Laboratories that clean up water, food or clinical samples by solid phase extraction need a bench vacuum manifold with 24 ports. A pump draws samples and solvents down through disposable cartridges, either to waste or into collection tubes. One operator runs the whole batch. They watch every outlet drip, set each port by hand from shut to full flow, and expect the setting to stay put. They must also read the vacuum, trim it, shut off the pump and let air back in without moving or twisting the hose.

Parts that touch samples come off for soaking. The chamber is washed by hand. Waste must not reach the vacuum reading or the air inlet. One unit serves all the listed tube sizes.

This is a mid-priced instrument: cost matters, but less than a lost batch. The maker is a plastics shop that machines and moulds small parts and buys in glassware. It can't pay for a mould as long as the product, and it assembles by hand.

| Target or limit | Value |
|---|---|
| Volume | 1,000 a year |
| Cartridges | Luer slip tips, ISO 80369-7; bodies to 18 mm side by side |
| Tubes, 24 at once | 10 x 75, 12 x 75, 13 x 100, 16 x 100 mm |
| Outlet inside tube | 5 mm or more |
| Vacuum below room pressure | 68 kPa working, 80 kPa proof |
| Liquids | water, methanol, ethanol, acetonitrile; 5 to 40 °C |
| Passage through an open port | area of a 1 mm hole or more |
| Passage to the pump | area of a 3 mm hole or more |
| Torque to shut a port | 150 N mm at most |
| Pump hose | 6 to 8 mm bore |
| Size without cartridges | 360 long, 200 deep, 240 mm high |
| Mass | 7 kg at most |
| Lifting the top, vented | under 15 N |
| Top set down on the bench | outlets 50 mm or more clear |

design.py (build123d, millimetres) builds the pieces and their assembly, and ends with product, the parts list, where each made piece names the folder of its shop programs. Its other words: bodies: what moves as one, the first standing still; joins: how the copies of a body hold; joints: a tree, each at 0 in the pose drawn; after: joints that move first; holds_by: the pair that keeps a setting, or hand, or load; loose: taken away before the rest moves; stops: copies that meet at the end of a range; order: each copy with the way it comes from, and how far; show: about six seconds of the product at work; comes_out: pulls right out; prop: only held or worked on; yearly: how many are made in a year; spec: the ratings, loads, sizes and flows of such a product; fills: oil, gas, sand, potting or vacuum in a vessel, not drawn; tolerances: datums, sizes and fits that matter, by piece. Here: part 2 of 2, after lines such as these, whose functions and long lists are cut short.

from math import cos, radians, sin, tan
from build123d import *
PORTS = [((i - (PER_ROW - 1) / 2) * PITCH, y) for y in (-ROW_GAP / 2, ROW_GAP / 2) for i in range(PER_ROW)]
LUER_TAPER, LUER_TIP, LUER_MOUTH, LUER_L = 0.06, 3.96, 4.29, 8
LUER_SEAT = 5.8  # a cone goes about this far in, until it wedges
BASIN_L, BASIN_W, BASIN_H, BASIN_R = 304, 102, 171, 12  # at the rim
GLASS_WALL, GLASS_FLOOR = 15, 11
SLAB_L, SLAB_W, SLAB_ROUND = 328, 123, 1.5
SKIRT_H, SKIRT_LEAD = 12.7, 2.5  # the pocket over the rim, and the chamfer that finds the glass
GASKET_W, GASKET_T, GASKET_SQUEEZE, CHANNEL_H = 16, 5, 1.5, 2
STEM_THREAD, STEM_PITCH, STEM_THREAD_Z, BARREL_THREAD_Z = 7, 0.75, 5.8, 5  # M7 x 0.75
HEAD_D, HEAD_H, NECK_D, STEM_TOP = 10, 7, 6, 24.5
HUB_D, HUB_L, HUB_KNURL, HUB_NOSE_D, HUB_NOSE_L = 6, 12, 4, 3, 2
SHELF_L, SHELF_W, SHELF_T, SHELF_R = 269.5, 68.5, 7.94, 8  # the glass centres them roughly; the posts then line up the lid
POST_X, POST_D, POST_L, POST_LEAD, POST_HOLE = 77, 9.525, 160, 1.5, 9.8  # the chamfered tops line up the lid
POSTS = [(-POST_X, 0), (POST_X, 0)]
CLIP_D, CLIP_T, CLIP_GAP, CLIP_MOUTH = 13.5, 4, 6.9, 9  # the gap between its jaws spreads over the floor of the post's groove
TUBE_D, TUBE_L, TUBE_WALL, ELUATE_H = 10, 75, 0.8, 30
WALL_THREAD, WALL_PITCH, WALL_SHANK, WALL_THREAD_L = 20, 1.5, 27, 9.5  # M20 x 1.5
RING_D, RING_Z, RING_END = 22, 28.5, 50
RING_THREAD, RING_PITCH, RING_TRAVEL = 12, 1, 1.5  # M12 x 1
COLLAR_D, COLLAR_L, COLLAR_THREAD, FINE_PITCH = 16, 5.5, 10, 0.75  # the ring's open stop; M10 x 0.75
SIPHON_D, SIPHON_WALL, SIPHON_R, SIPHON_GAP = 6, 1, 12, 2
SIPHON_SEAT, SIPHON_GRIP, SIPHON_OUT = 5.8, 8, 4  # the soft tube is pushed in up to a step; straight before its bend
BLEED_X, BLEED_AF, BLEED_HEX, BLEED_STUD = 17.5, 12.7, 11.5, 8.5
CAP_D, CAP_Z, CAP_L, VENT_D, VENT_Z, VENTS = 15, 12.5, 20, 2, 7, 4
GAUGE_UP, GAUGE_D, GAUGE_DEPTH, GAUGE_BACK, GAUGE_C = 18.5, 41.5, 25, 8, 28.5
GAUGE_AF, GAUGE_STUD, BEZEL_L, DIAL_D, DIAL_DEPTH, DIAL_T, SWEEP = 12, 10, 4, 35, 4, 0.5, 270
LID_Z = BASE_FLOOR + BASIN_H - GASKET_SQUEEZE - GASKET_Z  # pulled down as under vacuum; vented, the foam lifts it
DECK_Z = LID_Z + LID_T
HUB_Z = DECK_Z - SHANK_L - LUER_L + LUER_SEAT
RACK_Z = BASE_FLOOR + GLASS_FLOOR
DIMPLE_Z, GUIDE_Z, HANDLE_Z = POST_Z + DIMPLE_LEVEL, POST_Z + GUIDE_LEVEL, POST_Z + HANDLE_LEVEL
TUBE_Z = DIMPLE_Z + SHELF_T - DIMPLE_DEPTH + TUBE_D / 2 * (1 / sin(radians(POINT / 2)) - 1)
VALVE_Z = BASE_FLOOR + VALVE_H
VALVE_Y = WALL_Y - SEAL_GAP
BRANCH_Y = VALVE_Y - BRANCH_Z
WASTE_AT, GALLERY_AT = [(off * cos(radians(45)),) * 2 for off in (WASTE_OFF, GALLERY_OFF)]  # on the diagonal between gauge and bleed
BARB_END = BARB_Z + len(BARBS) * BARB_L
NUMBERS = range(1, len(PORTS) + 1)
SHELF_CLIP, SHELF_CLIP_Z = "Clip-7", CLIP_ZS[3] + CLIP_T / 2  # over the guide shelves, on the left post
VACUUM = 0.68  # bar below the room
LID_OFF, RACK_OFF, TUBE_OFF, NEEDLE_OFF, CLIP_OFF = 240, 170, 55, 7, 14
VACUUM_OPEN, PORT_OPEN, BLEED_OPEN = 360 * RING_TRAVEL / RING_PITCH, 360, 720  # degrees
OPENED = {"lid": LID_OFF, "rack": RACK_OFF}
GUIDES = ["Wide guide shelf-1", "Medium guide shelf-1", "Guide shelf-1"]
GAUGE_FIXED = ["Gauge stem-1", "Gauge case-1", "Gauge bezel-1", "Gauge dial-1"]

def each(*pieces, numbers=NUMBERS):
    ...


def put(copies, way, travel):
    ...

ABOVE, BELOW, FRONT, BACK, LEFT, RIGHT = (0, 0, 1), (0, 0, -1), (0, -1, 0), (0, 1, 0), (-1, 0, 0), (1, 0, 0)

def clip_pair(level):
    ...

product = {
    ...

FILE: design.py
    "joints": [
        {"name": "lid", "type": "slide", "on": "frame", "moves": "lid", "at": (0, 0, LID_Z), "axis": ABOVE, "range": [0, LID_OFF], "loose": True},
        {"name": "rack", "type": "slide", "on": "frame", "moves": "rack", "at": (0, 0, RACK_Z), "axis": ABOVE, "range": [0, RACK_OFF], "loose": True, "after": {"lid": LID_OFF}},
        {"name": "needle", "type": "slide", "on": "lid", "moves": "needle", "at": (*PORTS[0], HUB_Z), "axis": BELOW, "range": [0, NEEDLE_OFF], "comes_out": True,
         "after": {"lid": LID_OFF}, "holds_by": ["Needle hub-1", "Port body-1"]},
        {"name": "clip", "type": "slide", "on": "rack", "moves": "clip", "at": (*POSTS[0], SHELF_CLIP_Z), "axis": LEFT, "range": [0, CLIP_OFF], "comes_out": True,
         "after": OPENED, "holds_by": [SHELF_CLIP, "Post-1"]},
        {"name": "vacuum", "type": "screw", "on": "frame", "moves": "ring", "at": (0, VALVE_Y, VALVE_Z), "axis": FRONT, "pitch": RING_PITCH,
         "range": [0, VACUUM_OPEN], "holds_by": ["Rear O-ring-1", "Valve ring-1"]},
        {"name": "bleed", "type": "screw", "on": "frame", "moves": "bleed cap", "at": (BLEED_X, BRANCH_Y, VALVE_Z), "axis": RIGHT, "pitch": FINE_PITCH,
         "range": [0, 8 * 360], "comes_out": True, "holds_by": ["Bleed O-ring-1", "Bleed cap-1"]},
        {"name": "pointer", "type": "hinge", "on": "frame", "moves": "pointer", "at": (0, BRANCH_Y, VALVE_Z + GAUGE_UP + GAUGE_C), "axis": BACK,
         "range": [-SWEEP, 0], "holds_by": "load"},
        *[{"name": f"port {n}", "type": "screw", "on": "lid", "moves": f"stem {n}", "at": (x, y, DECK_Z), "axis": ABOVE, "pitch": STEM_PITCH,
           "range": [0, 11 * 360], "comes_out": True, "holds_by": [f"Port stem-{n}", f"Port seat-{n}"]} for n, (x, y) in zip(NUMBERS, PORTS)],
        *[{"name": f"tube {n}", "type": "slide", "on": "rack", "moves": f"tube {n}", "at": (x, y, TUBE_Z), "axis": ABOVE,
           "range": [0, TUBE_OFF], "loose": True, "after": OPENED} for n, (x, y) in zip(NUMBERS, PORTS)],
    ],
    "stops": [
        {"joint": "clip", "at": 0, "between": [SHELF_CLIP, "Post-1"]},
        {"joint": "vacuum", "at": 0, "between": ["Valve ring-1", "Valve block-1"]},
        {"joint": "vacuum", "at": VACUUM_OPEN, "between": ["Valve ring-1", "Stop collar-1"]},
        {"joint": "bleed", "at": 0, "between": ["Bleed cap-1", "Bleed body-1"]},
        *[{"joint": f"port {n}", "at": 0, "between": [f"Port stem-{n}", f"Port seat-{n}"]} for n in NUMBERS],
    ],
    "order": [
        {"put": ["Base-1"]},
        put("Basin-1", ABOVE, 25),
        {"group": "bleed", "steps": [{"put": ["Bleed body-1"]}, put("Bleed O-ring-1", RIGHT, 4), put("Bleed cap-1", RIGHT, 20)]},
        {"group": "valve", "steps": [
            {"put": ["Valve block-1"]}, put("Rear O-ring-1", FRONT, 42), put("Front O-ring-1", FRONT, 32), put("Valve ring-1", FRONT, 45),
            put("Stop collar-1", FRONT, 22), put([*GAUGE_FIXED, "Gauge pointer-1"], ABOVE, 12), put("@bleed", RIGHT, 12), put("Wall seal-1", BACK, 31)]},
        put("@valve", FRONT, 30),
        {"put": ["Wall seal-2"], "path": [(0, 14, 0), (0, 0, 160)]},
        {"put": ["Wall nut-1"], "path": [(0, 10, 0), (0, 0, 160)]},
        {"put": ["Siphon-1"], "path": [(0, 10, 0), (0, 0, 170)]},
        {"group": "rack", "steps": [
            {"put": ["Rack base-1"]}, put(["Post-1", "Post-2"], ABOVE, 5), put(["Post screw-1", "Post screw-2"], BELOW, 22),
            clip_pair(0), put("Dimple shelf-1", ABOVE, 111), clip_pair(1), clip_pair(2), *[put(shelf, ABOVE, 69) for shelf in GUIDES], clip_pair(3),
            clip_pair(4), put("Rack handle-1", ABOVE, 29), clip_pair(5),
            put(each("Test tube"), ABOVE, TUBE_OFF), put(each("Eluate"), ABOVE, 78)]},  # the liquid drips in during use
        put("@rack", ABOVE, RACK_OFF),
        {"group": "needles", "steps": [{"put": each("Needle tube")}, put(each("Needle hub"), ABOVE, 6)]},  # each is swaged by itself
        {"group": "ports", "steps": [{"put": each("Port body")}, put(each("Port O-ring"), BELOW, 22)]},
        {"group": "lid", "steps": [
            {"put": ["Lid-1"]}, put("@ports", ABOVE, 32), put(each("Port nut"), BELOW, 20), put(each("Port seat"), ABOVE, 20),
            put(each("Port stem"), ABOVE, 18), put("Gasket-1", BELOW, 18), put(each("Leg", numbers=range(1, 5)), BELOW, 24),
            put("@needles", BELOW, 10)]},
        put("@lid", ABOVE, 105),
    ],
    "show": [
        {"move": {"vacuum": VACUUM_OPEN, "pointer": -180}, "seconds": 1.2},
        {"move": {f"port {n}": PORT_OPEN for n in NUMBERS}, "seconds": 1.2},
        {"move": {"vacuum": 0, "bleed": BLEED_OPEN, "pointer": 0}, "seconds": 1.2},
        {"move": {"lid": 180}, "seconds": 1.2},
        {"move": {"rack": 130}, "seconds": 1.2},
    ],
    "fills": [{"in": "Basin-1", "of": "vacuum", "litres": 2.5}],
    "spec": {
        "size": [SLAB_L, None, DECK_Z + STEM_TOP],
        "mates": [["Port stem-1", "luer female"], ["Port body-1", "luer male"], ["Medium guide shelf-1", "13x100 hole"], ["Wide guide shelf-1", "16x100 hole"]],
        # lid, gasket, port O-rings, shelves and wall seals meet vapour and splashes; gauge and bleed have their own gallery, which opens 28 above the floor
        "wetted": ["Port stem-1", "Port seat-1", "Port body-1", "Needle hub-1", "Needle tube-1", "Test tube-1", "Basin-1", "Rack base-1", "Post screw-1",
                   "Siphon-1", "Valve block-1", "Valve ring-1", "Rear O-ring-1", "Front O-ring-1"],
        "meets": ["water", "ethanol", "methanol", "acetonitrile"],
        "range_c": [5, 40],
        "bar": -VACUUM,
        "loads": [{"in": "Basin-1", "bar": -VACUUM}, {"on": "Lid-1", "newtons": round(VACUUM / 10 * (BASIN_L - GLASS_WALL) * (BASIN_W - GLASS_WALL)), "way": BELOW}],
        "flows": [
            {"of": "water", "bar": -VACUUM, "in": (*PORTS[0], DECK_Z + STEM_TOP - 2), "out": (*PORTS[0], HUB_Z - HUB_L - 5),
             "open": {"port 1": PORT_OPEN}, "shut": {"port 1": 0}, "bore": 1},
            {"of": "air", "bar": -VACUUM, "in": (WASTE_AT[0], VALVE_Y + WALL_SHANK + SIPHON_OUT + SIPHON_R, RACK_Z + 2 * SIPHON_GAP),
             "out": (0, VALVE_Y - BARB_END + 2, VALVE_Z), "open": {"vacuum": VACUUM_OPEN}, "shut": {"vacuum": 0}, "bore": 3},
        ],
        "acts": [
            {"act": "push on a needle", "joint": "needle", "from": NEEDLE_OFF, "to": 0, "grip": "Needle hub-1", "at": (*PORTS[0], HUB_Z - LUER_L + 0.5), "hold": "Lid-1",
             "by": [["Needle hub-1", "Port body-1"]], "curve": [[NEEDLE_OFF, 0], [0.3, 0], [0, 20]], "source": "context notes, handling 2"},
            {"act": "snap on a shelf clip", "joint": "clip", "from": CLIP_OFF, "to": 0, "grip": SHELF_CLIP, "at": (-POST_X - CLIP_D / 2, 0, SHELF_CLIP_Z), "hold": "Post-1",
             "by": [[SHELF_CLIP, "Post-1"]], "curve": [[CLIP_OFF, 0], [4.1, 0], [3.2, 8], [2.6, 7], [1.6, 10], [0.4, 0], [0.2, -0.4], [0, 0]], "source": "worked"},
            {"act": "tube from hole", "joint": "tube 1", "from": 0, "to": TUBE_OFF, "grip": "Test tube-1", "at": (*PORTS[0], TUBE_Z + TUBE_L - 10), "hold": "Guide shelf-1",
             "by": [], "curve": [[0, 0.05], [TUBE_OFF, 0.05]], "source": "worked"},
            {"act": "lower the rack", "joint": "rack", "from": RACK_OFF, "to": 0, "grip": "Rack handle-1", "at": (0, 0, HANDLE_Z + SHELF_T / 2), "hold": "Base-1",
             "by": [], "curve": [[RACK_OFF, -5.5], [0, -5.5]], "source": "worked"},
            {"act": "fit the lid", "joint": "lid", "from": 100, "to": GASKET_SQUEEZE, "grip": "Lid-1", "at": (0, 0, LID_Z + SKIRT_H), "hold": "Base-1",
             "by": [["Gasket-1", "Basin-1"]], "curve": [[100, -6], [GASKET_SQUEEZE, -6]], "source": "worked"},  # the vacuum does the rest
            {"act": "hose on barb", "mate": "vacuum hose 1/4 inch", "grip": "Valve block-1", "at": (0, VALVE_Y - BARB_END, VALVE_Z), "hold": "Valve block-1",
             "by": ["hose stretched over the barbs"], "curve": [[0, 0], [2.3, 12], [3.5, 10], [5.8, 24], [7, 20], [9.3, 40], [10.5, 35], [14, 50]], "source": "context notes, handling 6"},
            {"act": "luer slip", "mate": "luer male", "grip": "Port stem-1", "at": (*PORTS[0], DECK_Z + STEM_TOP), "hold": "Lid-1",
             "by": ["Luer taper of the cartridge"], "curve": [[0, 0], [5.5, 0.5], [LUER_SEAT, 20]], "source": "context notes, handling 7"},
            {"act": "open the vacuum valve", "joint": "vacuum", "from": 0, "to": VACUUM_OPEN, "grip": "Valve ring-1", "at": (0, VALVE_Y - RING_END + 6, VALVE_Z),
             "hold": "Valve block-1", "by": [["Valve ring-1", "Valve block-1"], ["Rear O-ring-1", "Valve ring-1"], ["Front O-ring-1", "Valve ring-1"]],
             "curve": [[0, 350], [20, 220], [VACUUM_OPEN, 220]], "source": "worked"},
            {"act": "open a port", "joint": "port 1", "from": 0, "to": PORT_OPEN, "grip": "Port stem-1", "at": (*PORTS[0], DECK_Z + STEM_TOP - 2), "hold": "Lid-1",
             "by": [["Port stem-1", "Port seat-1"]], "curve": [[0, 65], [20, 35], [PORT_OPEN, 25]], "source": "worked"},
            {"act": "shut a port", "joint": "port 1", "from": PORT_OPEN, "to": 0, "grip": "Port stem-1", "at": (*PORTS[0], DECK_Z + STEM_TOP - 2), "hold": "Lid-1",
             "by": [["Port stem-1", "Port seat-1"]], "curve": [[PORT_OPEN, 25], [20, 35], [0, 90]], "source": "context notes, handling 8"},
            {"act": "vent with the bleed", "joint": "bleed", "from": 0, "to": BLEED_OPEN, "grip": "Bleed cap-1", "at": (BLEED_X + CAP_Z + CAP_L / 2, BRANCH_Y, VALVE_Z),
             "hold": "Valve block-1", "by": [["Bleed cap-1", "Bleed body-1"], ["Bleed O-ring-1", "Bleed cap-1"]], "curve": [[0, 120], [20, 30], [BLEED_OPEN, 30]], "source": "worked"},
            {"act": "lift", "joint": "lid", "from": GASKET_SQUEEZE, "to": 100, "grip": "Lid-1", "at": (0, 0, LID_Z + SKIRT_H), "hold": "Base-1",
             "by": [], "curve": [[GASKET_SQUEEZE, 6], [100, 6]], "source": "worked"},
        ],
    },
}
